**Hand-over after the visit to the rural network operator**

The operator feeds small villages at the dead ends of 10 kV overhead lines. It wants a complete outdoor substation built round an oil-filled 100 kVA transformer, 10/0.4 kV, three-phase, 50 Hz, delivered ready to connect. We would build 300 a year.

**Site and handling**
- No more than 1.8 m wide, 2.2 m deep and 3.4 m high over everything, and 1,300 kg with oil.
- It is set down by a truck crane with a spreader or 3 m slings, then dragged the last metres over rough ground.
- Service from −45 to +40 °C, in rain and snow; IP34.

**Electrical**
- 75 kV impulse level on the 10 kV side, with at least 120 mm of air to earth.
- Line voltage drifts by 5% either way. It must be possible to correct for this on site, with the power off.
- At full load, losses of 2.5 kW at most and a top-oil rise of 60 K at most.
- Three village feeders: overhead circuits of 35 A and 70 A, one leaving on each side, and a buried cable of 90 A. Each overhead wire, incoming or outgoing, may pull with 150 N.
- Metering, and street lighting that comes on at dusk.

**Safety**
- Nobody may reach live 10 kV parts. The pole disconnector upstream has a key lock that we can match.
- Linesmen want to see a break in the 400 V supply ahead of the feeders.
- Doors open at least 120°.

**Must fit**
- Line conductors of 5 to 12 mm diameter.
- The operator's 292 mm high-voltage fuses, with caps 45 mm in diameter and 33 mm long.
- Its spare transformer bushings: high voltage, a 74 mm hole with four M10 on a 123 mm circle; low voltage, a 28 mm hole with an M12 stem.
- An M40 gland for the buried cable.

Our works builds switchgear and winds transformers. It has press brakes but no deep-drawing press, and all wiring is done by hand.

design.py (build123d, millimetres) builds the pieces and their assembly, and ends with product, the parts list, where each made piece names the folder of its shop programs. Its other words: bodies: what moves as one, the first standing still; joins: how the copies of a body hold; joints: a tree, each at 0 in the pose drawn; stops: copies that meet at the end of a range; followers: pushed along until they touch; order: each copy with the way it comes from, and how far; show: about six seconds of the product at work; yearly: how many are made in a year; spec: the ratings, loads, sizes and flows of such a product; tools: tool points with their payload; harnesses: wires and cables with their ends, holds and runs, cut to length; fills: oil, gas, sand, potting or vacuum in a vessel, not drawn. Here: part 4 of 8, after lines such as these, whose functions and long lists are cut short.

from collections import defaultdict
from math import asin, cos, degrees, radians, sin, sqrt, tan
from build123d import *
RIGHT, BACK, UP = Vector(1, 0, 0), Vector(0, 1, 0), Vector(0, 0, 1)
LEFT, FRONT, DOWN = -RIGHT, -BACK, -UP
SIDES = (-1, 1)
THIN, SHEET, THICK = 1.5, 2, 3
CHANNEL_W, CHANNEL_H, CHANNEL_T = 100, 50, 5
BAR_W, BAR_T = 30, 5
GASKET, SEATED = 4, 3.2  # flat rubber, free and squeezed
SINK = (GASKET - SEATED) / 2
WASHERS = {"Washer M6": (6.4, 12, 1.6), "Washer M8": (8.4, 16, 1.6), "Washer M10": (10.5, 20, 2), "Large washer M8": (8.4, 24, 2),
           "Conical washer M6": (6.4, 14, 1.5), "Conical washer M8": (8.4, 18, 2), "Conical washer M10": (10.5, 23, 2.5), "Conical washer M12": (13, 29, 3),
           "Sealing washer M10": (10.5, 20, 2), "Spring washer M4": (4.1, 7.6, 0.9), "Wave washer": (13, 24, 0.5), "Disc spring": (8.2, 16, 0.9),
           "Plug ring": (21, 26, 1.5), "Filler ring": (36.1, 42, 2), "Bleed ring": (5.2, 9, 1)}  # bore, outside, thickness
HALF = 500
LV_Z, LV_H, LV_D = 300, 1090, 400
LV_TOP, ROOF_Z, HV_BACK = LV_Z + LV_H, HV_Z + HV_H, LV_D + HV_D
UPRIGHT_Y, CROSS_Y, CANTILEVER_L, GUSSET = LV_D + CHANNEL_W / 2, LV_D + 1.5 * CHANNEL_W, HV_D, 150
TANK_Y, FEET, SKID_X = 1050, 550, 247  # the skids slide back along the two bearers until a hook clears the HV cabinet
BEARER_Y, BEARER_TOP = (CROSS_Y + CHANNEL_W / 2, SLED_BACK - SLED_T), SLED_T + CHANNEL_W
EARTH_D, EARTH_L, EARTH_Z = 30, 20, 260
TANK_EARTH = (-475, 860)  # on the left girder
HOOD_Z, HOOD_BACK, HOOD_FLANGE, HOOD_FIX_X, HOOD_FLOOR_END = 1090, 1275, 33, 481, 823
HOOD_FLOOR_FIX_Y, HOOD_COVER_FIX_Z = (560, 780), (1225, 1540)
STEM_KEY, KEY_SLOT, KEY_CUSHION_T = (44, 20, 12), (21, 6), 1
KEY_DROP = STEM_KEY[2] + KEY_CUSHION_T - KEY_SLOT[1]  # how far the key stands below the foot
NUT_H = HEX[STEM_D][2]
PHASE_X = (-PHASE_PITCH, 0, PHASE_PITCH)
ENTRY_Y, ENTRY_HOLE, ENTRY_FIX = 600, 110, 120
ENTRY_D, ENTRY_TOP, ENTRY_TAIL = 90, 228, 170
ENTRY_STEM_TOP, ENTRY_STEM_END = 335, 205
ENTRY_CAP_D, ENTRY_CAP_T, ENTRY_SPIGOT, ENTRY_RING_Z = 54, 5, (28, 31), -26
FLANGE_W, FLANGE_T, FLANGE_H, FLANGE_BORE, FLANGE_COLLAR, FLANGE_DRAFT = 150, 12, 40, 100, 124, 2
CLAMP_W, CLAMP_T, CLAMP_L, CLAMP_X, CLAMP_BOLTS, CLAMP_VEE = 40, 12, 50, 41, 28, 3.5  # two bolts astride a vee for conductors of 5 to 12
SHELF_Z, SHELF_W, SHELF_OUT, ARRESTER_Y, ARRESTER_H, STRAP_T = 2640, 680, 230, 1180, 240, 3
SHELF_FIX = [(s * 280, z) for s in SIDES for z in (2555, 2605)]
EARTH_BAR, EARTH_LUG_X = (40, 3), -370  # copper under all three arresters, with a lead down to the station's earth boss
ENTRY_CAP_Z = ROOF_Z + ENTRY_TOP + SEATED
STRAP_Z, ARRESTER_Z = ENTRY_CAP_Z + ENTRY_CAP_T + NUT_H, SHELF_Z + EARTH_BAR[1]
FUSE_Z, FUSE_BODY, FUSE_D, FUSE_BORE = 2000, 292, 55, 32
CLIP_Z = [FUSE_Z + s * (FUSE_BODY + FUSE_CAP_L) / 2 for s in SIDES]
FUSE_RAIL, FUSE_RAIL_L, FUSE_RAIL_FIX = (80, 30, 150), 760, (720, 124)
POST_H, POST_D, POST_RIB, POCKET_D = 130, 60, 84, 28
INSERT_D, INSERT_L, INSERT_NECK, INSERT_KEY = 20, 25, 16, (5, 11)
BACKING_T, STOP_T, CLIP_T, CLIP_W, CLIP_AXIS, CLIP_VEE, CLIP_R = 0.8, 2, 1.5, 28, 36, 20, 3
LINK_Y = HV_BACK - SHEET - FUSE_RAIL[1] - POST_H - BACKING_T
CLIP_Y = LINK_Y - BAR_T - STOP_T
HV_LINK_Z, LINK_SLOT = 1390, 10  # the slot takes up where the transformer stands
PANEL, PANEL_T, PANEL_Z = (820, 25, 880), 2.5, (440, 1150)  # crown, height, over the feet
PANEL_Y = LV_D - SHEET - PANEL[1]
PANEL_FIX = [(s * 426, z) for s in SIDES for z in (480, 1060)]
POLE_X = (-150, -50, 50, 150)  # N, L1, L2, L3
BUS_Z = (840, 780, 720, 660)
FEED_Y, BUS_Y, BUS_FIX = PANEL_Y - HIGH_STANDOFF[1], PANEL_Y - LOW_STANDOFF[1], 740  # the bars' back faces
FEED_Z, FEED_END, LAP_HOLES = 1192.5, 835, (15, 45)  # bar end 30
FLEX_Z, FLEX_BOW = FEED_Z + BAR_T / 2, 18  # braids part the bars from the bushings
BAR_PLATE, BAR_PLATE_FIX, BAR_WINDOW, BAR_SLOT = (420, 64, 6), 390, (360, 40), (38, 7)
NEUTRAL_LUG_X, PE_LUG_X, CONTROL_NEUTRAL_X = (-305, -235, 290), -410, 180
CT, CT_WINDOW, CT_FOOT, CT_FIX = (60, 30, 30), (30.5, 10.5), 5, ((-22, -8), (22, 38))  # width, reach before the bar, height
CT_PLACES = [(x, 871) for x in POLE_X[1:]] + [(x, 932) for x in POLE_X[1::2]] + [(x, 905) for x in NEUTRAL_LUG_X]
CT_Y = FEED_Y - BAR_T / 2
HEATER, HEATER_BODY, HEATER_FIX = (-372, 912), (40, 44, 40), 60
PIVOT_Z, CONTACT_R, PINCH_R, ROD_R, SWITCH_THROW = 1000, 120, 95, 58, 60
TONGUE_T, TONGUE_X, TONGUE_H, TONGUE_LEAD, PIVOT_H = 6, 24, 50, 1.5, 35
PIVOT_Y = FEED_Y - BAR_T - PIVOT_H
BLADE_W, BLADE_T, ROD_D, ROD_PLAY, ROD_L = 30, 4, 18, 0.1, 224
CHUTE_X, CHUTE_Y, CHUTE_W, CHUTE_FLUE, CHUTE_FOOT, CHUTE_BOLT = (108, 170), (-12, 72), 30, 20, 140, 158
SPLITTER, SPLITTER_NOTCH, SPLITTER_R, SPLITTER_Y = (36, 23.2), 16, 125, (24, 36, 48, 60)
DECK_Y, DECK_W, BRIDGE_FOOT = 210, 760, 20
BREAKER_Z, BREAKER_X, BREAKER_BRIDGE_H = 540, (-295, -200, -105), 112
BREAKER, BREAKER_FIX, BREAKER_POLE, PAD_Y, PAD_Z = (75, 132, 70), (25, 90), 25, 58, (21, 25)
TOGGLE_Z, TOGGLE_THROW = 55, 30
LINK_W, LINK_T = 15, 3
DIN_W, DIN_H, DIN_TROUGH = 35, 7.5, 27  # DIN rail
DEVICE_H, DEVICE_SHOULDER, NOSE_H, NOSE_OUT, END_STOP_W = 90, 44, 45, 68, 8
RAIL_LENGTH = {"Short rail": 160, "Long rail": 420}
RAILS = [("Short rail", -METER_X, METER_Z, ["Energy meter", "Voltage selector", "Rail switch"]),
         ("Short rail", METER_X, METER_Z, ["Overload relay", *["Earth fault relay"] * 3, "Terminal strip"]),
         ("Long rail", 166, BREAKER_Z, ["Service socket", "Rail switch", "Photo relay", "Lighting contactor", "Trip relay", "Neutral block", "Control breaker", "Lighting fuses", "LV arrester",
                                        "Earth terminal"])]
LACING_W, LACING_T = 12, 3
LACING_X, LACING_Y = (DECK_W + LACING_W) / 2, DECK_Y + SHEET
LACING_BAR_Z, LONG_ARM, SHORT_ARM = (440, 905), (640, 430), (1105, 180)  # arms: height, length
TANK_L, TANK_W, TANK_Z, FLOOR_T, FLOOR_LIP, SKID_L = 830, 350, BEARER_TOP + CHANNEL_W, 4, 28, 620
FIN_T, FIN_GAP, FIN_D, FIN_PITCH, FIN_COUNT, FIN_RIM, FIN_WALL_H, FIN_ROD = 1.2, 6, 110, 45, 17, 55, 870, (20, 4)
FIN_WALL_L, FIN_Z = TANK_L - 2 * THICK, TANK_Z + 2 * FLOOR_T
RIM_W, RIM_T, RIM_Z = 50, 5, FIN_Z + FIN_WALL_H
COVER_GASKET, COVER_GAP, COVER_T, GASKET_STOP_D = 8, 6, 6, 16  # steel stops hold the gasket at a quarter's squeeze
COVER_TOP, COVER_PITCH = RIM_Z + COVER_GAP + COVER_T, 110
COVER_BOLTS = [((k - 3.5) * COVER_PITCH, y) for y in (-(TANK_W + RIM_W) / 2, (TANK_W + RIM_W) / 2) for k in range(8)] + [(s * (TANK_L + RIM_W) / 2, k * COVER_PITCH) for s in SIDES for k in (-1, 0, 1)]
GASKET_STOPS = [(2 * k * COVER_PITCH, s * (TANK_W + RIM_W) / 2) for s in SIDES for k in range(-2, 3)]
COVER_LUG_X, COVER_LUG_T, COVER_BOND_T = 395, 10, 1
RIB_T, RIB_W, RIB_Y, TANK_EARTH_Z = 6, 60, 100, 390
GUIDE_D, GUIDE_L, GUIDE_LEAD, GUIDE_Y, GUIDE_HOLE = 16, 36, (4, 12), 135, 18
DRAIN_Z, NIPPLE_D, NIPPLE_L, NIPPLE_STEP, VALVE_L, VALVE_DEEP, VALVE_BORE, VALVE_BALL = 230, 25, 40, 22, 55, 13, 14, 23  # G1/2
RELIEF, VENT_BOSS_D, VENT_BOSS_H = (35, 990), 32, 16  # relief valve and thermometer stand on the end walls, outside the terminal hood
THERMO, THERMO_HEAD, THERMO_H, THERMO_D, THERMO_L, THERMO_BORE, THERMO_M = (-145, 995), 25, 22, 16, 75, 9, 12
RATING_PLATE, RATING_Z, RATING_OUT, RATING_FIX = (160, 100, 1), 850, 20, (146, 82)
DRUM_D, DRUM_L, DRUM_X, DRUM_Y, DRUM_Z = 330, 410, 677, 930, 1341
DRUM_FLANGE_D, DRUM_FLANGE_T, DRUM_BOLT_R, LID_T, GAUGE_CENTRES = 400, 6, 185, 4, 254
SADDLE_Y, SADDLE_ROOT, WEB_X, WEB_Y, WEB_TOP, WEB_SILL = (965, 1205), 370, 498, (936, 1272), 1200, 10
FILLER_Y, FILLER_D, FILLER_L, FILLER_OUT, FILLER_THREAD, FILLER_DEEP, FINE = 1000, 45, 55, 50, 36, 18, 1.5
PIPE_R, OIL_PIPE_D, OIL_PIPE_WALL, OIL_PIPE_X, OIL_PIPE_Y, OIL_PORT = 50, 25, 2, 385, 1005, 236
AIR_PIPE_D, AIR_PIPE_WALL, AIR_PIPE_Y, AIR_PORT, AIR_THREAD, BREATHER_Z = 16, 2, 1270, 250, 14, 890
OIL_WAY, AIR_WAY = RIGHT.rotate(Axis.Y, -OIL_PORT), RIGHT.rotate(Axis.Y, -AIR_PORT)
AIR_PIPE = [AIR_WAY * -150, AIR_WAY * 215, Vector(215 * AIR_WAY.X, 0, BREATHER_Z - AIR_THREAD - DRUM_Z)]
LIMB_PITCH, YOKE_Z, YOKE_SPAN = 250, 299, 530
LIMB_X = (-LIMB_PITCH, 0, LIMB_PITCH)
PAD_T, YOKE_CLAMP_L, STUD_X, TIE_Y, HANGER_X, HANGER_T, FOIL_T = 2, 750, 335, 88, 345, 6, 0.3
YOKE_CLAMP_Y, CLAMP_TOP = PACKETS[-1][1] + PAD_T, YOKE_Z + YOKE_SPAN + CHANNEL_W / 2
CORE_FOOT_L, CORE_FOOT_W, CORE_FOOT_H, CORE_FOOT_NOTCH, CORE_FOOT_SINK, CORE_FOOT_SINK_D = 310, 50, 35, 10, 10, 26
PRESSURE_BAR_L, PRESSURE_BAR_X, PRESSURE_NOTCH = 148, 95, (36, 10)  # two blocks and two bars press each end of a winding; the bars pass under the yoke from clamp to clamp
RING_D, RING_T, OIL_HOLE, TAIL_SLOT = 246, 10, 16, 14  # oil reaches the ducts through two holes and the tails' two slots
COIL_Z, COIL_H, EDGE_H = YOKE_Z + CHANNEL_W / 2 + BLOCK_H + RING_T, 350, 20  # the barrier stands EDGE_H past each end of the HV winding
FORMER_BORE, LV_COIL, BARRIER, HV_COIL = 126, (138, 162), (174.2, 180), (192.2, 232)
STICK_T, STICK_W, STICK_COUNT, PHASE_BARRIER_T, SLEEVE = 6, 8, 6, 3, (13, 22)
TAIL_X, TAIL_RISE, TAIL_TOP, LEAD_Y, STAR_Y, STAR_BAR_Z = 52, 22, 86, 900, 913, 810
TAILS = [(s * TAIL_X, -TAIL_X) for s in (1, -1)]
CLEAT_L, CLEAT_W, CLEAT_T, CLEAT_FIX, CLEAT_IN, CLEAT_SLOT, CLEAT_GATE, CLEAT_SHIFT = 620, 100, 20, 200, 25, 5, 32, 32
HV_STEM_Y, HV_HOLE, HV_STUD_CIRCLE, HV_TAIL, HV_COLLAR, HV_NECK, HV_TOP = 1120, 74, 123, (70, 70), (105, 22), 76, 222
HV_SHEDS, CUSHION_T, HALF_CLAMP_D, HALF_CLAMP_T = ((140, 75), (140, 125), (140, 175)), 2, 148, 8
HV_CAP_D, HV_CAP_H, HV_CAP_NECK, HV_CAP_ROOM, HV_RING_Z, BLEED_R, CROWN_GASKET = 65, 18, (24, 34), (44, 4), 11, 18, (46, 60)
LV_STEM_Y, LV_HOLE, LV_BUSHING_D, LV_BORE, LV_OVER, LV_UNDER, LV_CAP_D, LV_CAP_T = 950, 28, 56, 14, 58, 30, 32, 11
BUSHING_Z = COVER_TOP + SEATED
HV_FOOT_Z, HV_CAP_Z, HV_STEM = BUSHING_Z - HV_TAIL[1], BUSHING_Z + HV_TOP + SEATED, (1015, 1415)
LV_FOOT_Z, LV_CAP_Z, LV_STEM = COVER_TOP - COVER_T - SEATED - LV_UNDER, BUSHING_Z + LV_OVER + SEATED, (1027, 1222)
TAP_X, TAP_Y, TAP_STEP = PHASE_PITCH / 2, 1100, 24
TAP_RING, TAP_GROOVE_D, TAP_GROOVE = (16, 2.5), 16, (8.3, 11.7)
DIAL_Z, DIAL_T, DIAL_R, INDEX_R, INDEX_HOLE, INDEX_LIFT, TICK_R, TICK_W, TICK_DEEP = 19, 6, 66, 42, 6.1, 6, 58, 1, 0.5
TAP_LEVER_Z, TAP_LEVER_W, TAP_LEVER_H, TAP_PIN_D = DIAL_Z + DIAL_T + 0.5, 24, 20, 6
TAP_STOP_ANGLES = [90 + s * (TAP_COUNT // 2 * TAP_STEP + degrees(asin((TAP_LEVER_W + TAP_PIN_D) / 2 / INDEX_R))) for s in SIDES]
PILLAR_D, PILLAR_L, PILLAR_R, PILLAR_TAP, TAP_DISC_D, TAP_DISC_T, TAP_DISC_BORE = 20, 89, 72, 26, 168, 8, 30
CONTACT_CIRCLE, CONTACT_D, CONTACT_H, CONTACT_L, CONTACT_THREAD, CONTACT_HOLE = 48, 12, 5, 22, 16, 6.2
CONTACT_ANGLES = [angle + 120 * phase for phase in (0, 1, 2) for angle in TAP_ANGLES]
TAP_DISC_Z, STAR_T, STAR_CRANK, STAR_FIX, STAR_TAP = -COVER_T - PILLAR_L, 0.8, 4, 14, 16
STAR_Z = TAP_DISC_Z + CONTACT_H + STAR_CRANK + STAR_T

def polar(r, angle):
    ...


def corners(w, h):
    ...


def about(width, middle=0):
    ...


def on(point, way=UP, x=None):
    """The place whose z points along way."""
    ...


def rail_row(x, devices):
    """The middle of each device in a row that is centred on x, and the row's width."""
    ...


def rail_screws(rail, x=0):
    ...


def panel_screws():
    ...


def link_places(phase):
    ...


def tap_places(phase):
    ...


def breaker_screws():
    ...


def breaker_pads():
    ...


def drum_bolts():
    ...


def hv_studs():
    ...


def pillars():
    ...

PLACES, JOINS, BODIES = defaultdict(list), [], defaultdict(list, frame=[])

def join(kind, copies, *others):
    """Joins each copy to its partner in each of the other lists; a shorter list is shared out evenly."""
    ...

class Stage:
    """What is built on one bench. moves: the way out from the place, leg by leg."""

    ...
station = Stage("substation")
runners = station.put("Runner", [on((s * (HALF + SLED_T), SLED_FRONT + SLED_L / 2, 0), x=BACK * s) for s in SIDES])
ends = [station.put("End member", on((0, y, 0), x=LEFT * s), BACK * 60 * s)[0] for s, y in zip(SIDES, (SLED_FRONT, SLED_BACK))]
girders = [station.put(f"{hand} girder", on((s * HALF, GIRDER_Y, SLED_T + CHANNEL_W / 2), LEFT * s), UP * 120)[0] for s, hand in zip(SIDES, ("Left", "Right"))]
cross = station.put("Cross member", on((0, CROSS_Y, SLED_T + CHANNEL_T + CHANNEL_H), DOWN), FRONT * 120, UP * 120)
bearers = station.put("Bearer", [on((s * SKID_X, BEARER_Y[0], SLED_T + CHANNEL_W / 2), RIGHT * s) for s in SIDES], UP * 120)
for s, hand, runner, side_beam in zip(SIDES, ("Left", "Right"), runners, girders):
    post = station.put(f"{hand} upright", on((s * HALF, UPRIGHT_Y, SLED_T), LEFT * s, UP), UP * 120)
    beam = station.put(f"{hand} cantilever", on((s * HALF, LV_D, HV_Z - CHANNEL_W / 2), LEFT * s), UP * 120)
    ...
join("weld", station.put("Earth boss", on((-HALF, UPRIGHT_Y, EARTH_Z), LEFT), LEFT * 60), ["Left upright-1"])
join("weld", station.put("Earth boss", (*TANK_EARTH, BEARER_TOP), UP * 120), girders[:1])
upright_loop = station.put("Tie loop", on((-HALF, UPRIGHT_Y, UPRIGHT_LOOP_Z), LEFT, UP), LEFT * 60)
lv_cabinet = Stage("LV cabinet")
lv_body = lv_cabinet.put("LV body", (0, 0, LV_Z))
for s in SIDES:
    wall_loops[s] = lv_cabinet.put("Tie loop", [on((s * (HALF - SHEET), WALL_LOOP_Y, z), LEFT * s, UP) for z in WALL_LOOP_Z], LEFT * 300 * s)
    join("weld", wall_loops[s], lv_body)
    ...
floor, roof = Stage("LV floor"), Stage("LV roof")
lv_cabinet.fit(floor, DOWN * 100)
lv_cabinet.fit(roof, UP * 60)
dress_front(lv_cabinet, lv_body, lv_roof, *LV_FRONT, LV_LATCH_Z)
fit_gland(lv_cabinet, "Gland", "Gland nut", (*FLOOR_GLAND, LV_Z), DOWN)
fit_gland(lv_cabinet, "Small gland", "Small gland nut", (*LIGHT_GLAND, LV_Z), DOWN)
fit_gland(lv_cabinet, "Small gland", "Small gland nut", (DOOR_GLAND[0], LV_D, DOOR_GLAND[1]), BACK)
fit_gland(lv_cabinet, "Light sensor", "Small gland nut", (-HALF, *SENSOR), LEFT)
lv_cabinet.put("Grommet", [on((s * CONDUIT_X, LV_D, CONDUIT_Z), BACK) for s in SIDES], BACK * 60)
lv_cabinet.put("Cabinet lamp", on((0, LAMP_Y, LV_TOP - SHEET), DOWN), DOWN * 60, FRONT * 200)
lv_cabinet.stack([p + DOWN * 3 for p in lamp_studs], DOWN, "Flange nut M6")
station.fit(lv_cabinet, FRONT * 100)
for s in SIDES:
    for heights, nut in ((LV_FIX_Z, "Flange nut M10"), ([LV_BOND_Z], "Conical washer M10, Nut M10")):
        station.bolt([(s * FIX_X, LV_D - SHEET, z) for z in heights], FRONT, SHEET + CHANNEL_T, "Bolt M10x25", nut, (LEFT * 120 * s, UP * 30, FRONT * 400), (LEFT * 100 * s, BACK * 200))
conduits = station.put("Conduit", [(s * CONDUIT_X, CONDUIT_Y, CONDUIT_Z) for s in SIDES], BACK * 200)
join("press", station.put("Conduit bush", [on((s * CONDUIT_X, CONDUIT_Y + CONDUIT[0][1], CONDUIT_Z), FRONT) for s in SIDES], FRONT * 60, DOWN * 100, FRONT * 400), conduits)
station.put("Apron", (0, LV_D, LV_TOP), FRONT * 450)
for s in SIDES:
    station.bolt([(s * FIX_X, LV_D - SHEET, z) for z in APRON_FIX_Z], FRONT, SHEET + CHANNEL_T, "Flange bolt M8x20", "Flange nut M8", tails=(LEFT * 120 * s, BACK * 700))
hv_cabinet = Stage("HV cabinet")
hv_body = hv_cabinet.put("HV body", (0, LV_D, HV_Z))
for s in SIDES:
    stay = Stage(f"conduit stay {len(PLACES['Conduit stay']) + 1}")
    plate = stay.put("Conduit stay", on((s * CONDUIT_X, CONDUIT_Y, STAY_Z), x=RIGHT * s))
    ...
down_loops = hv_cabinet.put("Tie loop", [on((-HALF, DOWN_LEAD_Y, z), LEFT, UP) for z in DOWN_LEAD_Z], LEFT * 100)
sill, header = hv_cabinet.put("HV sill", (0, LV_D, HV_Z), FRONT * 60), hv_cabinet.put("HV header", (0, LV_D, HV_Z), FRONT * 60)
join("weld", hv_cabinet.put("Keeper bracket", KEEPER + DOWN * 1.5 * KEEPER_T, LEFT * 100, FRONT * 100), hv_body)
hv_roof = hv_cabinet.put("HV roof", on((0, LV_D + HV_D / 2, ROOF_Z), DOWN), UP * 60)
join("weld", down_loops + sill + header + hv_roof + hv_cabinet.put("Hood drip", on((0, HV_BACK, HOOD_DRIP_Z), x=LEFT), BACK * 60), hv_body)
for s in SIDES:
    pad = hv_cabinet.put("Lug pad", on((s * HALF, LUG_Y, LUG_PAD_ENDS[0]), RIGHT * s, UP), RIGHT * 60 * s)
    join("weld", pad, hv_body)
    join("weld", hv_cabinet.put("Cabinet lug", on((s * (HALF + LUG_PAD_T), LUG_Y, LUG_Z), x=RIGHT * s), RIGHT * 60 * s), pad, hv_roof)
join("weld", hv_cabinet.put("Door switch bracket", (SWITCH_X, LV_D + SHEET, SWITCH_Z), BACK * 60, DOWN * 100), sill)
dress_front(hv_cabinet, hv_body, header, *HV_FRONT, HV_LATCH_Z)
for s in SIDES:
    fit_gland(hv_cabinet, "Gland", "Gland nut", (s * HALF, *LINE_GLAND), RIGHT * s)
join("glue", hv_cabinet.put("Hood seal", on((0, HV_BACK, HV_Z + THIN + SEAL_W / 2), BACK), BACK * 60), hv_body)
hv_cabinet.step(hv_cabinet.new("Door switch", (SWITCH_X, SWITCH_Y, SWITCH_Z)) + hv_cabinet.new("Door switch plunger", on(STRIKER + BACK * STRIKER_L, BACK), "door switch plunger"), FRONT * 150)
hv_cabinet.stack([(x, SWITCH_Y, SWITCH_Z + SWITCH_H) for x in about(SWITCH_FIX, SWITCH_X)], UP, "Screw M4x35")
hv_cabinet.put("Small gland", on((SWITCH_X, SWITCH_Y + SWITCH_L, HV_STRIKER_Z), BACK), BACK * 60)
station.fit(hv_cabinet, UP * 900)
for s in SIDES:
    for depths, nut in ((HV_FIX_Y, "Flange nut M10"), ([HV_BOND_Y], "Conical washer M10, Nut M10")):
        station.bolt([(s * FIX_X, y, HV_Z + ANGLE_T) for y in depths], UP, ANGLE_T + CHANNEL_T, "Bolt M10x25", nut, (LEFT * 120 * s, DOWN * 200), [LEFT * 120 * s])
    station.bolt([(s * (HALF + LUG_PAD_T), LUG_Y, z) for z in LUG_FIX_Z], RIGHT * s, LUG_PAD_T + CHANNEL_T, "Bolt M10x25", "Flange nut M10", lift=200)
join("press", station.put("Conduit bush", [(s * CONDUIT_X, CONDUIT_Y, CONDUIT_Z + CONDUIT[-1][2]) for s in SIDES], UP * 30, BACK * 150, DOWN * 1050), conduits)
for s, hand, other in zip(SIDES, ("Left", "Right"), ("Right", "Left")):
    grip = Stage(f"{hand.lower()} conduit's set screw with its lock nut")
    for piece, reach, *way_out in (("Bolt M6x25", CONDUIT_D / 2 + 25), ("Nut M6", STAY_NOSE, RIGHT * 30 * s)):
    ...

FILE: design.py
def keyed_stem(piece, end, foot):
    """A stem that starts at end, with its key and cushion for a porcelain whose foot is at this height."""
    stage = Stage(f"{piece} {len(PLACES[piece]) + 1} with its key")
    stem, key = stage.put(piece, end), Vector(end[0], end[1], foot - KEY_DROP)
    join("solder", stage.put("Stem key", key, DOWN * 60), stem)
    stage.put("Key cushion", key + UP * STEM_KEY[2], UP * 600)
    return stage


def sealed_cap(piece, point, groove):
    stage = Stage(f"{piece} {len(PLACES[piece]) + 1} with its ring")
    stage.put(piece, point)
    stage.put("Stem ring", Vector(point) + UP * groove, DOWN * 30)
    return stage


# ---- Arrester shelf and fuse rails
station.put("Arrester shelf", (0, HV_BACK, SHELF_Z), BACK * 60)
station.bolt([(x, HV_BACK + THICK, z) for x, z in SHELF_FIX], BACK, THICK + SHEET, "Flange bolt M8x20", "Flange nut M8")
for z in CLIP_Z:
    rail = Stage(f"fuse rail {len(PLACES['Fuse rail']) + 1}")
    rail.put("Fuse rail", on((0, HV_BACK - SHEET, z), FRONT))
    feet = [Vector(x, HV_BACK - SHEET - FUSE_RAIL[1], z) for x in PHASE_X]
    for foot in feet:
        post = Stage(f"post {len(PLACES['Post porcelain']) + 1}")
        porcelain = post.put("Post porcelain", on(foot, FRONT))
        for way, depth in ((FRONT, POST_H - INSERT_L), (BACK, INSERT_L)):
            insert = post.put("Post insert", on(foot + FRONT * depth, way), way * 60)
            join("glue", post.put("Post cement", on(foot + FRONT * depth, way), in_place="poured"), porcelain, insert)
        rail.fit(post, FRONT * 60)
    rail.stack([foot + BACK * THICK for foot in feet], BACK, "Flange bolt M10x20")
    station.fit(rail, FRONT * 700)
    station.bolt([(x, HV_BACK, z + dz) for x, dz in corners(*FUSE_RAIL_FIX)], BACK, SHEET + THICK, "Bolt M8x20", "Flange nut M8")

# ---- Roof bushings
station.put("Entry gasket", [(x, ENTRY_Y, ROOF_Z - SINK) for x in PHASE_X], UP * 60)
for n, x in enumerate(PHASE_X, 1):
    entry = Stage(f"roof bushing {n}")
    porcelain = entry.put("Entry porcelain", (x, ENTRY_Y, ROOF_Z))
    flange = entry.put("Entry flange", (x, ENTRY_Y, ROOF_Z + SEATED), DOWN * 250)
    join("glue", entry.put("Entry cement", (x, ENTRY_Y, ROOF_Z + SEATED), in_place="poured"), porcelain, flange)
    entry.fit(keyed_stem("Entry stem", (x, ENTRY_Y, ROOF_Z - ENTRY_STEM_END), ROOF_Z - ENTRY_TAIL), DOWN * 600)
    entry.put("Cap gasket", (x, ENTRY_Y, ROOF_Z + ENTRY_TOP - SINK), UP * 150)
    entry.fit(sealed_cap("Entry cap", (x, ENTRY_Y, ENTRY_CAP_Z), ENTRY_RING_Z), UP * 150)
    entry.put("Brass nut M12", (x, ENTRY_Y, ENTRY_CAP_Z + ENTRY_CAP_T), UP * 150)
    station.fit(entry, UP * 300)
for s in SIDES:
    seats = [(x + dx, ENTRY_Y + s * ENTRY_FIX / 2, ROOF_Z + SEATED + FLANGE_T) for x in PHASE_X for dx in about(ENTRY_FIX)]
    station.bolt(seats, UP, FLANGE_T + SEATED + THICK, "Sealing washer M10, Bolt M10x35", "Flange nut M10", [BACK * 60 * s])

# ---- Links and clips
clip_points = [Vector(x, CLIP_Y, z) for z in CLIP_Z for x in PHASE_X]
station.put("Clip spring", [on((p.X, LINK_Y + BACKING_T, p.Z), FRONT) for p in clip_points], FRONT * 500)
station.put("Upper link", [(x, LINK_Y, CLIP_Z[1]) for x in PHASE_X], DOWN * 240, FRONT * 500)
station.stack([(x, ENTRY_Y, ROOF_Z - ENTRY_TAIL - KEY_DROP - BAR_T) for x in PHASE_X], DOWN, "Conical washer M12", "Brass nut M12", then=(FRONT * 60, DOWN * 300, FRONT * 500))

# ---- Arresters and line clamps
station.put("Arrester earth bar", (0, ARRESTER_Y, SHELF_Z), UP * 60)
station.put("Arrester", [(x, ARRESTER_Y, ARRESTER_Z) for x in PHASE_X], UP * 60)
station.stack([(x, ARRESTER_Y, SHELF_Z - THICK) for x in PHASE_X], DOWN, "Conical washer M10", "Bolt M10x25")
station.bolt([(EARTH_LUG_X, ARRESTER_Y, ARRESTER_Z)], UP, EARTH_BAR[1], "Bolt M8x20", "Conical washer M8, Nut M8")
station.put("Arrester strap", [(x, ENTRY_Y, STRAP_Z) for x in PHASE_X], UP * 120)
station.stack([(x, ARRESTER_Y, ARRESTER_Z + ARRESTER_H + STRAP_T) for x in PHASE_X], UP, "Conical washer M10", "Nut M10")
for n, x in enumerate(PHASE_X, 1):
    clamp, seat = Stage(f"line clamp {n}"), Vector(x, ENTRY_Y, STRAP_Z + STRAP_T)
    clamp.put("Line terminal", seat)
    clamp.put("Line keeper", on(seat + (CLAMP_X, 0, 2 * CLAMP_T), DOWN), UP * 60)
    clamp.bolt([seat + RIGHT * dx for dx in about(CLAMP_BOLTS, CLAMP_X)], DOWN, 2 * CLAMP_T, "Bolt M8x45", "Conical washer M8, Nut M8", lift=30)
    station.fit(clamp, UP * 120)
    station.put("Conical washer M12", seat + UP * CLAMP_T, UP * 100)
    station.put("Brass nut M12", seat + UP * (CLAMP_T + WASHERS["Conical washer M12"][2]), UP * 100)

# ---- LV panel, built and wired on the bench
panel = Stage("LV panel")
plate = panel.put("Mounting panel", on((0, LV_D - SHEET, PANEL_Z[0]), FRONT))
panel.clinch(5, [(x, PANEL_Y + PANEL_T, z) for x, z in panel_screws()], BACK, plate)
decks = []
for piece, (rail, x, z, _), more in zip(("Meter bridge", "Meter bridge", "Breaker bridge"), RAILS, ([], [], breaker_screws())):
    deck = Stage(f"bridge {len(decks) + 1}")
    decks += deck.put(piece, on((0 if more else x, PANEL_Y, z), FRONT))
    deck.clinch(5, [(sx, DECK_Y + SHEET, z + dz) for sx, dz in more + [(sx, 0) for sx in rail_screws(rail, x)]], BACK, decks[-1:])
    panel.fit(deck, FRONT * 200)
join("weld", decks, plate)
posts = panel.put("Lacing post", [on((s * LACING_X, LACING_Y + LACING_T, LACING_BAR_Z[0] - LACING_W / 2), BACK, UP) for s in SIDES], FRONT * 60)
join("weld", posts, decks[:2], decks[2:], panel.put("Short lacing arm", [on((s * (DECK_W / 2 + LACING_W), LACING_Y, SHORT_ARM[0]), BACK, LEFT * s) for s in SIDES], FRONT * 60))
prop = panel.put("Lacing prop", on((DECK_W / 2 + 1.5 * LACING_W - LONG_ARM[1], LACING_Y, BREAKER_Z + BREAKER_BRIDGE_H / 2 - LACING_W), BACK, UP), UP * 60)
join("weld", panel.put("Long lacing arm", on((DECK_W / 2 + LACING_W, LACING_Y, LONG_ARM[0]), BACK, LEFT), FRONT * 60), posts[1:], prop)
join("weld", prop, decks[2:])
high_feet = [Vector(x, PANEL_Y, PIVOT_Z + r) for x in POLE_X for r in (CONTACT_R, 0)]
low_feet = [Vector(x, PANEL_Y, z) for z in BUS_Z for x in about(BUS_FIX)]
for piece, feet, screw in (("High standoff", high_feet, "Flange bolt M10x20"), ("Low standoff", low_feet, "Flange bolt M6x12")):
    panel.put(piece, [on(p, FRONT) for p in feet], FRONT * 60)
    panel.stack([p + BACK * PANEL_T for p in feet], BACK, screw)

BUS_FACE = BUS_Y - BAR_T
for phase in (3, 2, 1, 0):
    bus, z = Stage(f"busbar {phase}"), BUS_Z[phase]
    bus.put(f"Busbar L{phase}" if phase else "Neutral busbar", on((0, BUS_Y, z), FRONT))
    bus.bolt([(x, BUS_FACE, z) for x in (tap_places(phase) if phase else [CONTROL_NEUTRAL_X])], FRONT, BAR_T, "Bolt M6x16", "Conical washer M6, Nut M6")
    if phase:
        bus.put(f"Breaker link L{phase}", [(x, BUS_FACE, z) for x in link_places(phase)], FRONT * 60)
        bus.bolt([(x, BUS_FACE - LINK_T, z) for x in link_places(phase)], FRONT, LINK_T + BAR_T, "Bolt M6x20", "Conical washer M6, Nut M6")
    else:
        bus.bolt([(x, BUS_FACE, z) for x in (*NEUTRAL_LUG_X, PE_LUG_X)], FRONT, BAR_T, "Bolt M8x20", "Conical washer M8, Nut M8")
    if phase == 3:
        for n, x in enumerate(BREAKER_X, 1):
            seat = on((x, DECK_Y, BREAKER_Z), FRONT)
            toggle = panel.new("Breaker toggle", seat * Pos(0, 0, TOGGLE_Z) * Rot(X=-TOGGLE_THROW / 2), f"toggle {n}")
            panel.step(panel.new("Breaker", seat) + panel.new("Breaker pads", seat) + toggle, FRONT * 60)
        panel.stack([(x, DECK_Y - BREAKER[2], BREAKER_Z + dz) for x, dz in breaker_screws()], FRONT, "Screw M5x75")
    panel.fit(bus, FRONT * 60, UP * 10, FRONT * 200 if phase else RIGHT * 900)
panel.stack([(p.X, BUS_FACE, p.Z) for p in low_feet], FRONT, "Flange bolt M6x12")
panel.stack([(x + dx, DECK_Y - PAD_Z[1] - LINK_T * (dz > 0), BREAKER_Z + dz) for x in BREAKER_X for dx, dz in breaker_pads()], FRONT, "Terminal screw M6x12")
panel.put("Current transformer", [(x, CT_Y, z) for x, z in CT_PLACES], FRONT * 250)
panel.put("Meter heater", on((HEATER[0], PANEL_Y, HEATER[1]), FRONT), FRONT * 60)
panel.stack([(x, PANEL_Y - CT_FOOT, z) for x, z in panel_screws()], FRONT, "Screw M5x12")
panel.put("Bus spacer", [on((x, BUS_FACE, z), FRONT) for x, z in zip(POLE_X, BUS_Z)], FRONT * 60)
for phase in (1, 2, 3):
    panel.put(f"Dropper L{phase}", on((POLE_X[phase], FEED_Y, PIVOT_Z), FRONT, DOWN), UP * 550)
panel.put("Neutral feed", (POLE_X[0], FEED_Y, PIVOT_Z + CONTACT_R), UP * 400)
panel.put("Phase feed", [(x, FEED_Y, PIVOT_Z + CONTACT_R) for x in POLE_X[1:]], UP * 100)
FEED_FACE = FEED_Y - BAR_T
panel.stack([(POLE_X[0], FEED_FACE, PIVOT_Z + r) for r in (0, CONTACT_R)], FRONT, "Conical washer M10", "Bolt M10x20")
panel.bolt([(x, FEED_FACE, z) for x, z in zip(POLE_X, BUS_Z)], FRONT, BUS_Y - FEED_FACE, "Large washer M8, Bolt M8x40", "Large washer M8, Conical washer M8, Nut M8", tails=(DOWN * 30, RIGHT * 650), lift=14)

# ---- Knife switch
for piece, r in (("Hinge tongue", 0), ("Contact tongue", CONTACT_R)):
    panel.put(piece, [on((x, FEED_FACE, PIVOT_Z + r), FRONT) for x in POLE_X[1:]], FRONT * 200)
    panel.stack([(x, FEED_FACE - TONGUE_T, PIVOT_Z + r) for x in POLE_X[1:]], FRONT, "Conical washer M10", "Bolt M10x25")
pivots = [Vector(x + TONGUE_X, PIVOT_Y, PIVOT_Z) for x in POLE_X[1:]]
PACK = TONGUE_T + 2 * BLADE_T
blades = Stage("switch blades", "switch blades")
switch_rod = blades.put("Switch rod", on(pivots[1] + UP * ROD_R, RIGHT))
for pivot, piece in zip(pivots, ("Blade spacer", "Switch lever", "Blade spacer")):
    blades.put("Switch blade", on(pivot + LEFT * TONGUE_T / 2, LEFT, UP), RIGHT * 250)
    join("glue", blades.put(piece, on(pivot, RIGHT, UP), RIGHT * 250), switch_rod)
    blades.put("Switch blade", on(pivot + RIGHT * TONGUE_T / 2, RIGHT, UP), RIGHT * 250)
    blades.bolt([pivot + (-PACK / 2, 0, PINCH_R)], LEFT, PACK, "Disc spring, Bolt M8x30", "Disc spring, Lock nut M8")
panel.fit(blades, FRONT * 200)
panel.body = blades.body
panel.bolt([pivot + LEFT * PACK / 2 for pivot in pivots], LEFT, PACK, "Disc spring, Bolt M8x30", "Disc spring, Lock nut M8", [FRONT * 200], [FRONT * 200], 17)
panel.body = None
for n, pivot in enumerate(pivots, 1):
    chute = Stage(f"arc chute {n}")
    case = chute.put("Arc chute", on(pivot, RIGHT, UP))
    join("glue", chute.put("Arc splitter", [on(pivot + (0, -y, sqrt(SPLITTER_R ** 2 - y ** 2)), FRONT, UP) for y in SPLITTER_Y], UP * 80), case)
    panel.fit(chute, UP * 100)
panel.bolt([(x, FEED_FACE - TONGUE_T, PIVOT_Z + CHUTE_BOLT) for x in POLE_X[1:]], FRONT, TONGUE_T + BAR_T, "Washer M6, Bolt M6x20", "Flange nut M6")

# ---- Rail devices
DEVICES = {}  # copy: the middle of its foot

for rail, x, z, devices in RAILS:
    strip = panel.put(rail, on((x, DECK_Y, z), FRONT), FRONT * 100)
    panel.stack([(sx, DECK_Y - 1, z) for sx in rail_screws(rail, x)], FRONT, "Screw M5x12")
    middles, width = rail_row(x, devices)
    first, last = about(width + END_STOP_W, x)
    for piece, middle in zip(("End stop", *devices, "End stop"), (first, *middles, last)):
        copy = panel.put(piece, on((middle, DECK_Y - DIN_H, z), FRONT), RIGHT * (x + RAIL_LENGTH[rail] / 2 + 40 - middle), FRONT * 100)
        DEVICES[copy[0]] = Vector(middle, DECK_Y - DIN_H, z)
        if piece == "End stop":
            join("clamp", copy, strip)
panel.put("Lacing bar", [on((DECK_W / 2 + LACING_W, LACING_Y, z), BACK, LEFT) for z in LACING_BAR_Z], FRONT * 150)
panel.stack([(s * LACING_X, LACING_Y + 2 * LACING_T, z) for s in SIDES for z in LACING_BAR_Z], BACK, "Screw M3x6")
station.put("Bar plate", on((0, LV_D - SHEET, FEED_Z), FRONT), FRONT * 450)
station.bolt([(x, LV_D - SHEET - BAR_PLATE[2], FEED_Z) for x in about(BAR_PLATE_FIX)], FRONT, BAR_PLATE[2] + SHEET, "Flange bolt M6x16", "Flange nut M6")
station.fit(panel, FRONT * 900)
station.bolt([(x, LV_D - SHEET - PANEL_T, z) for x, z in PANEL_FIX], FRONT, PANEL_T + SHEET, "Bolt M8x20", "Flange nut M8")
station.put("Hood floor", (0, LV_D, HOOD_Z + THIN), BACK * 900)
for s in SIDES:
    station.bolt([(s * HOOD_FIX_X, y, HOOD_Z + 2 * THIN) for y in HOOD_FLOOR_FIX_Y], UP, 2 * THIN, "Flange bolt M6x12", "Flange nut M6", (LEFT * 100 * s, BACK * 800))

# ---- Tank
transformer, TANK = Stage("transformer"), Vector(0, TANK_Y, 0)
tank_floor = transformer.put("Tank floor", TANK + UP * TANK_Z)
join("weld", transformer.put("Skid", [on(TANK + (s * SKID_X, 0, TANK_Z - CHANNEL_W / 2), RIGHT * s, FRONT * s) for s in SIDES], DOWN * 60), tank_floor)
join("weld", transformer.put("Guide pin", [TANK + (s * LIMB_PITCH, s * GUIDE_Y, TANK_Z + FLOOR_T) for s in SIDES], UP * 60), tank_floor)
fin_walls = transformer.put("Fin wall", [on(TANK + (-s * FIN_WALL_L / 2, s * (TANK_W / 2 - FIN_T), FIN_Z), x=RIGHT * s) for s in SIDES], UP * 60)
end_walls = transformer.put("Drain wall", TANK + (-TANK_L / 2, 0, TANK_Z + FLOOR_T), LEFT * 60) + transformer.put("Relief wall", TANK + (FIN_WALL_L / 2, 0, TANK_Z + FLOOR_T), RIGHT * 60)
join("weld", fin_walls + end_walls, tank_floor)
join("weld", end_walls, fin_walls[:1], fin_walls[1:])
for s, wall in zip(SIDES, fin_walls):
    rods = [on(TANK + (0, s * (TANK_W / 2 - FIN_T + FIN_D), z), BACK * s) for z in about(FIN_WALL_H - 2 * FIN_RIM - FIN_ROD[0], FIN_Z + FIN_WALL_H / 2)]
    join("weld", transformer.put("Long rim", on(TANK + (0, s * TANK_W / 2, RIM_Z), DOWN, LEFT * s), BACK * 150 * s) + transformer.put("Fin rod", rods, BACK * 60 * s), [wall])
for s, wall in zip(SIDES, end_walls):
    join("weld", transformer.put("Short rim", on(TANK + (s * TANK_L / 2, 0, RIM_Z), DOWN, BACK * s), RIGHT * 60 * s), [wall, "Long rim-1", "Long rim-2"])
    join("weld", transformer.put("Wall rib", [on(TANK + (s * TANK_L / 2, y, FIN_Z), x=RIGHT * s) for y in about(2 * RIB_Y)], RIGHT * 60 * s), [wall])
LEFT_WALL, RIGHT_WALL = TANK + LEFT * TANK_L / 2, TANK + RIGHT * TANK_L / 2
TANK_BOSS = LEFT_WALL + (-RIB_W / 2, -RIB_Y - RIB_T / 2, TANK_EARTH_Z)
join("weld", transformer.put("Earth boss", on(TANK_BOSS, FRONT), LEFT * 60), ["Wall rib-1"])
for piece, place in (("Drain nipple", (THICK, 0, DRAIN_Z)), ("Plate bracket", (0, 0, RATING_Z)), ("Thermometer pocket", (0, *THERMO))):
    join("weld", transformer.put(piece, on(LEFT_WALL + place, LEFT), LEFT * 150), end_walls[:1])
join("weld", transformer.put("Vent boss", on(RIGHT_WALL + (0, *RELIEF), RIGHT), RIGHT * 60), end_walls[1:])
transformer.put("Rating plate", on(LEFT_WALL + (-RATING_OUT, 0, RATING_Z), LEFT), LEFT * 60)
transformer.put("Plate rivet", [on(LEFT_WALL + (-RATING_OUT - RATING_PLATE[2], y, RATING_Z + z), LEFT) for y, z in corners(*RATING_FIX)], LEFT * 60)
transformer.put("Cover gasket", TANK + UP * (RIM_Z - (COVER_GASKET - COVER_GAP) / 2), UP * 60)
transformer.put("Gasket stop", [TANK + (x, y, RIM_Z) for x, y in GASKET_STOPS], UP * 60)

# ---- Core and windings
active = Stage("active part")


def clamp_yoke(yoke, piece, z, toward_coils):
    pads = active.put("Yoke pad", [on(TANK + (0, s * (YOKE_CLAMP_Y - PAD_T), z), BACK * s) for s in SIDES], DOWN * 130 * toward_coils)
    clamps = active.put(piece, [on(TANK + (0, s * YOKE_CLAMP_Y, z), BACK * s, LEFT * s * toward_coils) for s in SIDES], DOWN * 130 * toward_coils)
    join("glue", pads, yoke, clamps)
    active.put("Cross stud", [on(TANK + (s * STUD_X, 85, z), BACK) for s in SIDES], BACK * 200)
    for s in SIDES:
        active.stack([TANK + (x, s * (YOKE_CLAMP_Y + CHANNEL_T), z) for x in about(2 * STUD_X)], BACK * s, "Flange nut M12")
    return clamps


def in_channels(piece, x, z, way, lift):
    """Four nuts or bolts on the tie rods' lines, which come in from the clamps' open sides."""
    for s in SIDES:
        active.put(piece, [on(TANK + (sx * x, s * TIE_Y, z), way) for sx in SIDES], way * lift, BACK * 160 * s)


yoke = active.put("Yoke", TANK + UP * YOKE_Z)
limbs = active.put("Middle limb", TANK + UP * YOKE_Z, UP * 130) + active.put("Outer limb", [on(TANK + (s * LIMB_PITCH, 0, YOKE_Z), x=RIGHT * s) for s in SIDES], UP * 130)
join("glue", limbs, yoke)
lower_clamps = clamp_yoke(yoke, "Lower yoke clamp", YOKE_Z, 1)
FOOT_Z, BLOCK_Z = YOKE_Z - CHANNEL_W / 2 - CORE_FOOT_H, YOKE_Z + CHANNEL_W / 2
active.put("Core foot", [on(TANK + (s * LIMB_PITCH, 0, FOOT_Z), x=RIGHT * s) for s in SIDES], DOWN * 60)
active.stack([TANK + (x, y, FOOT_Z + CORE_FOOT_SINK) for x, y in corners(2 * LIMB_PITCH, 2 * TIE_Y)], DOWN, "Bolt M10x45")
in_channels("Flange nut M10", LIMB_PITCH, FOOT_Z + CORE_FOOT_H + CHANNEL_T, UP, 16)


def pack_ends(z, way):
    blocks = active.put("Coil block", [on(TANK + (x, s * TIE_Y, z), way) for x in LIMB_X for s in SIDES], UP * 550)
    return blocks, active.put("Pressure bar", [on(TANK + (x + s * PRESSURE_BAR_X, 0, z), way, BACK) for x in LIMB_X for s in SIDES], UP * 550)


packing = pack_ends(COIL_Z - RING_T, DOWN)
lower_rings = active.put("End ring", [TANK + (x, 0, COIL_Z - RING_T) for x in LIMB_X], UP * 530)
join("glue", lower_rings, *packing)
barriers, starts, finishes = [], [], []
for n, x in enumerate(LIMB_X, 1):
    winding, foot = Stage(f"winding {n}"), TANK + (x, 0, COIL_Z)
    lv_coil = winding.put("LV coil", foot)
    for piece, ends, at in zip(("Start tail", "Finish tail"), (starts, finishes), TAILS):
        ends += winding.put(piece, foot + (*at, COIL_H), UP * 60)
        join("solder", lv_coil, ends[-1:])
    join("glue", lv_coil, winding.put("Coil former", foot, DOWN * 360))
    ducts = [[Pos(foot) * Rot(Z=360 * k / STICK_COUNT) * Pos(d / 2, 0) for k in range(STICK_COUNT)] for d in (LV_COIL[1], BARRIER[1])]
    sticks = winding.put("Duct stick", ducts[0], DOWN * 360)
    barriers += winding.put("Coil barrier", foot, DOWN * 360)
    join("glue", sticks + winding.put("Duct stick", ducts[1], DOWN * 360), barriers[-1:])
    top_edge = winding.put("Edge ring", foot + UP * (COIL_H - EDGE_H), DOWN * 360)
    coil = winding.put("HV coil", foot + UP * EDGE_H, DOWN * 360)
    join("glue", top_edge + winding.put("Edge ring", foot, DOWN * 60), coil)
    active.fit(winding, UP * 530)
upper_rings = active.put("End ring", [TANK + (x, 0, COIL_Z + COIL_H) for x in LIMB_X], UP * 200)
join("glue", barriers, lower_rings, upper_rings)
join("glue", upper_rings, *pack_ends(COIL_Z + COIL_H + RING_T, UP))
active.put("Phase barrier", [on(TANK + (x - PHASE_BARRIER_T / 2, 0, YOKE_Z + YOKE_SPAN / 2), RIGHT) for x in about(LIMB_PITCH)], UP * 550)
yoke = active.put("Yoke", on(TANK + UP * (YOKE_Z + YOKE_SPAN), DOWN), UP * 130)
join("glue", limbs, yoke)
ties = [TANK + (x, y, BLOCK_Z) for y, x in corners(2 * TIE_Y, LIMB_PITCH)]
join("rests", active.put("Rod sleeve", ties, UP * 550), lower_clamps)
active.put("Tie rod", [p + UP * (YOKE_SPAN - CHANNEL_W + 25) for p in ties], UP * 580)
in_channels("Flange nut M12", LIMB_PITCH / 2, BLOCK_Z - CHANNEL_T, DOWN, 30)
clamp_yoke(yoke, "Upper yoke clamp", YOKE_Z + YOKE_SPAN, -1)
in_channels("Flange nut M12", LIMB_PITCH / 2, CLAMP_TOP - CHANNEL_W + CHANNEL_T, UP, 30)
star_bar = active.put("Star bar", on((-TAIL_X, STAR_Y, STAR_BAR_Z), BACK), UP * 160)
leads = [active.put(piece, (x, LV_STEM_Y, LV_FOOT_Z - KEY_DROP), UP * 300)[0] for piece, x in zip(("Neutral lead", "Lead L1", "Lead L2", "Lead L3"), POLE_X)]
join("solder", finishes + leads[:1], star_bar)
join("solder", leads[1:], starts)
active.put("LV cleat", on(TANK + (0, -TIE_Y - CLEAT_IN, CLAMP_TOP), x=LEFT), LEFT * CLEAT_SHIFT, UP * 22, BACK * 300)
active.put("HV cleat", TANK + (0, TIE_Y + CLEAT_IN, CLAMP_TOP), BACK * 100)
*cleat_bolts, earth_bolt = [TANK + (x, y, CLAMP_TOP + CLEAT_T) for x, y in corners(2 * CLEAT_FIX, 2 * TIE_Y)]
join("solder", active.put("Core earth strap", earth_bolt, UP * 200), yoke)
active.stack([*cleat_bolts, earth_bolt + UP * FOIL_T], UP, "Washer M10", "Bolt M10x40")
in_channels("Flange nut M10", CLEAT_FIX, CLAMP_TOP - CHANNEL_T, DOWN, 16)

# ---- Cover with the conservator
cover, COVER, DRUM, TAP = Stage("tank cover"), TANK + UP * COVER_TOP, Vector(DRUM_X, DRUM_Y, DRUM_Z), Vector(TAP_X, TAP_Y, COVER_TOP)
lid = cover.put("Tank cover", COVER)
tap_boss = cover.put("Tap boss", TAP, UP * 60)
dial = cover.put("Tap dial", TAP + UP * DIAL_Z, UP * 60)
join("weld", dial + lid, tap_boss)
studs = [Vector(x + dx, HV_STEM_Y + dy, COVER_TOP) for x in PHASE_X for dx, dy in hv_studs()]
join("weld", cover.put("Cover lug", [COVER + RIGHT * s * COVER_LUG_X for s in SIDES], UP * 60) + cover.put("Bushing stud", studs, UP * 100), lid)
join("weld", cover.put("Hanger", [on(TANK + (s * HANGER_X, y, CLAMP_TOP), x=RIGHT * s) for s in SIDES for y in about(2 * TIE_Y)], DOWN * 60), lid)
join("weld", cover.put("Pillar stud", [on(TAP + (x, y, -COVER_T), DOWN) for x, y in pillars()], DOWN * 250), lid)
riser = Stage("oil pipe and web")
oil_pipe = riser.put("Oil pipe", (DRUM_X, OIL_PIPE_Y, DRUM_Z))
web = riser.put("Saddle web", COVER + RIGHT * WEB_X, along=oil_pipe[0])
cover.fit(riser, UP * 100)
saddles = cover.put("Drum saddle", [(DRUM_X, y, DRUM_Z) for y in SADDLE_Y], UP * 150)
drum = Stage("conservator")
shell = drum.put("Drum shell", DRUM)
join("weld", drum.put("Drum head", on(DRUM + BACK * THICK, BACK), FRONT * 60) + drum.put("Drum flange", on(DRUM + BACK * DRUM_L, FRONT), BACK * 60), shell)
FILLER = Vector(DRUM_X, FILLER_Y, DRUM_Z + DRUM_D / 2 + FILLER_OUT)
join("weld", drum.put("Filler neck", on(FILLER, DOWN), UP * 60) + drum.put("Air pipe", (DRUM_X, AIR_PIPE_Y, DRUM_Z), AIR_WAY * 360), shell)
cover.fit(drum, OIL_WAY * -80)
join("weld", saddles + oil_pipe, lid, shell)
join("weld", saddles + lid, web)

# ---- Tap switch
join("press", cover.put("Tap stop", [TAP + (*polar(INDEX_R, a), DIAL_Z) for a in TAP_STOP_ANGLES], UP * 60), dial)
rotor = Stage("tap rotor", "tap rotor")
rotor.put("Tap shaft", TAP)
rotor.put("Tap seal", TAP + UP * sum(TAP_GROOVE) / 2, UP * 60)
rotor.put("Tap star", TAP + UP * (STAR_Z - STAR_T), DOWN * 60)
rotor.stack([TAP + (x, 0, STAR_Z - STAR_T) for x in about(STAR_FIX)], DOWN, "Spring washer M4", "Screw M4x12")
cover.fit(rotor, DOWN * 300)
tap_lever = cover.put("Tap lever", TAP + UP * TAP_LEVER_Z, UP * 60, body=rotor.body)
join("press", cover.put("Tap pin", on(TAP + (-TAP_LEVER_W / 2, 0, TAP_LEVER_Z + TAP_LEVER_H / 2), RIGHT), LEFT * 30, body=rotor.body), tap_lever)
INDEX = TAP + (0, INDEX_R, TAP_LEVER_Z + TAP_LEVER_H)
cover.step(cover.new("Index body", INDEX, rotor.body) + cover.new("Index pin", INDEX, "index pin"), UP * 60)
cover.put("Tap pillar", [TAP + (x, y, TAP_DISC_Z) for x, y in pillars()], DOWN * 250)
disc, TAP_CONTACTS = Stage("tap disc"), [TAP + (*polar(CONTACT_CIRCLE, a), TAP_DISC_Z) for a in CONTACT_ANGLES]
disc.put("Tap disc", TAP + UP * (TAP_DISC_Z - TAP_DISC_T))
disc.put("Tap contact", TAP_CONTACTS, UP * 60)
disc.stack([p + DOWN * TAP_DISC_T for p in TAP_CONTACTS], DOWN, "Flange nut M6")
cover.fit(disc, DOWN * 150)
cover.stack([TAP + (x, y, TAP_DISC_Z - TAP_DISC_T) for x, y in pillars()], DOWN, "Conical washer M8", "Bolt M8x30")


# ---- Transformer bushings
def hv_row(z):
    return [Vector(x, HV_STEM_Y, z) for x in PHASE_X]


def lv_row(z):
    return [Vector(x, LV_STEM_Y, z) for x in POLE_X]


cover.put("HV gasket", hv_row(COVER_TOP - SINK), UP * 60)
cover.put("HV porcelain", hv_row(BUSHING_Z), UP * 130)
COLLAR_Z = BUSHING_Z + HV_COLLAR[1]
for s in SIDES:
    cushions, halves = (cover.put(piece, [on(p, x=RIGHT * s) for p in hv_row(z)], UP * 26, BACK * 120 * s) for piece, z in (("Collar cushion", COLLAR_Z), ("Collar clamp", COLLAR_Z + CUSHION_T)))
    join("glue", cushions, halves)
    cover.put("Flange nut M10", [(p.X, p.Y, COLLAR_Z + CUSHION_T + HALF_CLAMP_T) for p in studs if (p.Y - HV_STEM_Y) * s > 0], UP * 16, BACK * 60 * s)
cover.put("Cap gasket", lv_row(COVER_TOP - SINK), UP * 60)
cover.put("LV upper porcelain", lv_row(BUSHING_Z), UP * 60)
cover.put("Cap gasket", lv_row(LV_FOOT_Z + LV_UNDER - SINK), DOWN * 60)
cover.put("LV lower porcelain", lv_row(LV_FOOT_Z), DOWN * 60)
for piece, ends, foot in (("HV stem", hv_row(HV_STEM[0]), HV_FOOT_Z), ("LV stem", lv_row(LV_STEM[0]), LV_FOOT_Z)):
    for end in ends:
        cover.fit(keyed_stem(piece, tuple(end), foot), DOWN * 550)
cover.put("Crown gasket", hv_row(BUSHING_Z + HV_TOP - SINK), UP * 100)
for point in hv_row(HV_CAP_Z):
    cover.fit(sealed_cap("HV cap", point, HV_RING_Z), UP * 100)
cover.stack([p + RIGHT * BLEED_R for p in hv_row(HV_CAP_Z + HV_CAP_H)], UP, "Bleed ring", "Screw M5x12")
cover.put("Stem seal", lv_row(BUSHING_Z + LV_OVER - SINK), UP * 100)
cover.put("LV cap", lv_row(LV_CAP_Z), UP * 100)
cover.put("Brass nut M12", hv_row(HV_CAP_Z + HV_CAP_NECK[1]) + lv_row(LV_CAP_Z + LV_CAP_T), UP * 80)
cover.put("Brass nut M12", hv_row(HV_LINK_Z - NUT_H) + lv_row(FLEX_Z - NUT_H), UP * 50)

# ---- Tanking and fittings
active.fit(cover, UP * 200)
for piece, drop in (("Conical washer M12", LINK_T), ("Brass nut M12", LINK_T + WASHERS["Conical washer M12"][2])):
    active.put(piece, [on(p, DOWN) for p in lv_row(LV_FOOT_Z - KEY_DROP - drop)], DOWN * 90, BACK * 55, LEFT * 600)
in_channels("Bolt M10x25", HANGER_X, CLAMP_TOP + HANGER_T, UP, 27)
in_channels("Flange nut M10", HANGER_X, CLAMP_TOP - CHANNEL_T, DOWN, 15)
LAST_IN_OIL = active.steps[-1]["put"][-1]
transformer.fit(active, UP * 900)
BOND_BOLT = COVER_BOLTS[8]
transformer.put("Cover bond", COVER + BOND_BOLT, BACK * 100)
transformer.stack([COVER + (*p, COVER_BOND_T * (p == BOND_BOLT)) for p in COVER_BOLTS], UP, "Bolt M10x30")
for way, places in ((FRONT, COVER_BOLTS[:8]), (BACK, COVER_BOLTS[8:16]), (LEFT, COVER_BOLTS[16:19]), (RIGHT, COVER_BOLTS[19:])):
    transformer.put("Flange nut M10", [on(TANK + (*p, RIM_Z - RIM_T - COVER_BOND_T * (p == BOND_BOLT)), DOWN) for p in places], DOWN * 15, way * 100)
LID = DRUM + BACK * (DRUM_L + SEATED)
transformer.put("Drum gasket", on(DRUM + BACK * (DRUM_L - SINK), BACK), BACK * 60)
gauge = Stage("conservator lid")
gauge.put("Drum lid", on(LID, BACK))
gauge.put("Level gauge", on(LID + BACK * LID_T, BACK), BACK * 60)
gauge.stack([LID + UP * z for z in about(GAUGE_CENTRES)], FRONT, "Flange nut M12")
transformer.fit(gauge, BACK * 60)
for way in (UP, RIGHT, DOWN, LEFT):
    quarter = [LID + (x, LID_T, z) for x, z in drum_bolts() if Vector(x, 0, z).rotate(Axis.Y, 15).get_angle(way) < 45]
    transformer.bolt(quarter, BACK, LID_T + SEATED + DRUM_FLANGE_T, "Bolt M8x25", "Flange nut M8", tails=(way * 60, BACK * 100))
VALVE = LEFT_WALL + (THICK - NIPPLE_L + VALVE_DEEP - VALVE_L / 2, 0, DRAIN_Z)
transformer.step(transformer.new("Drain valve", VALVE) + transformer.new("Drain lever", on(VALVE, x=BACK), "drain lever"), LEFT * 60)
transformer.stack([VALVE + LEFT * VALVE_L / 2], LEFT, "Plug ring", "Plug")
transformer.stack([RIGHT_WALL + (VENT_BOSS_H, *RELIEF)], RIGHT, "Plug ring", "Relief valve")
transformer.put("Thermometer", on(LEFT_WALL + (-THERMO_H, *THERMO), LEFT), LEFT * 130)
transformer.stack([FILLER], UP, "Filler ring", "Filler plug")
BREATHER = Vector(DRUM_X + AIR_PIPE[-1].X, AIR_PIPE_Y, BREATHER_Z)
transformer.step(transformer.new("Breather", BREATHER) + [transformer.new(f"Breather {part}", BREATHER + DOWN * 136)[0] for part in ("glass", "base", "cup")], DOWN * 60)

# ---- The transformer slides in from behind
station.fit(transformer, BACK * 800)
for sx, sy in corners(2, 2):
    foot = TANK + (sx * FEET / 2, sy * FEET / 2, BEARER_TOP)
    station.put("Bolt M16x35", foot + UP * CHANNEL_T, UP * 37, RIGHT * 300 * sx)
    station.put("Flange nut M16", on(foot + DOWN * CHANNEL_T, DOWN), DOWN * 26, RIGHT * 70 * sx, UP * 60, RIGHT * 250 * sx)
EARTH_POINTS = [(Vector(-HALF - EARTH_L, UPRIGHT_Y, EARTH_Z), LEFT), (Vector(*TANK_EARTH, BEARER_TOP + EARTH_L), UP), (TANK_BOSS + FRONT * EARTH_L, FRONT)]
for point, way in EARTH_POINTS:
    station.stack([point], way, "Conical washer M12", "Bolt M12x20", then=(UP * 60, LEFT * 300))

# ---- HV links to the transformer, clips and fuses
station.put("Lower link", [(x, LINK_Y, CLIP_Z[0]) for x in PHASE_X], UP * 40, FRONT * 330, UP * 280, FRONT * 460)
station.stack([(x, HV_STEM_Y, HV_LINK_Z + BAR_T) for x in PHASE_X], UP, "Conical washer M12", "Brass nut M12")
station.put("Fuse stop", [on(p + BACK * STOP_T, FRONT, RIGHT if p.Z > FUSE_Z else LEFT) for p in clip_points], FRONT * 500)
clips = station.put("Fuse clip", [on(p, FRONT) for p in clip_points], FRONT * 500)
station.stack([p + FRONT * CLIP_T for p in clip_points], FRONT, "Conical washer M10", "Bolt M10x25")
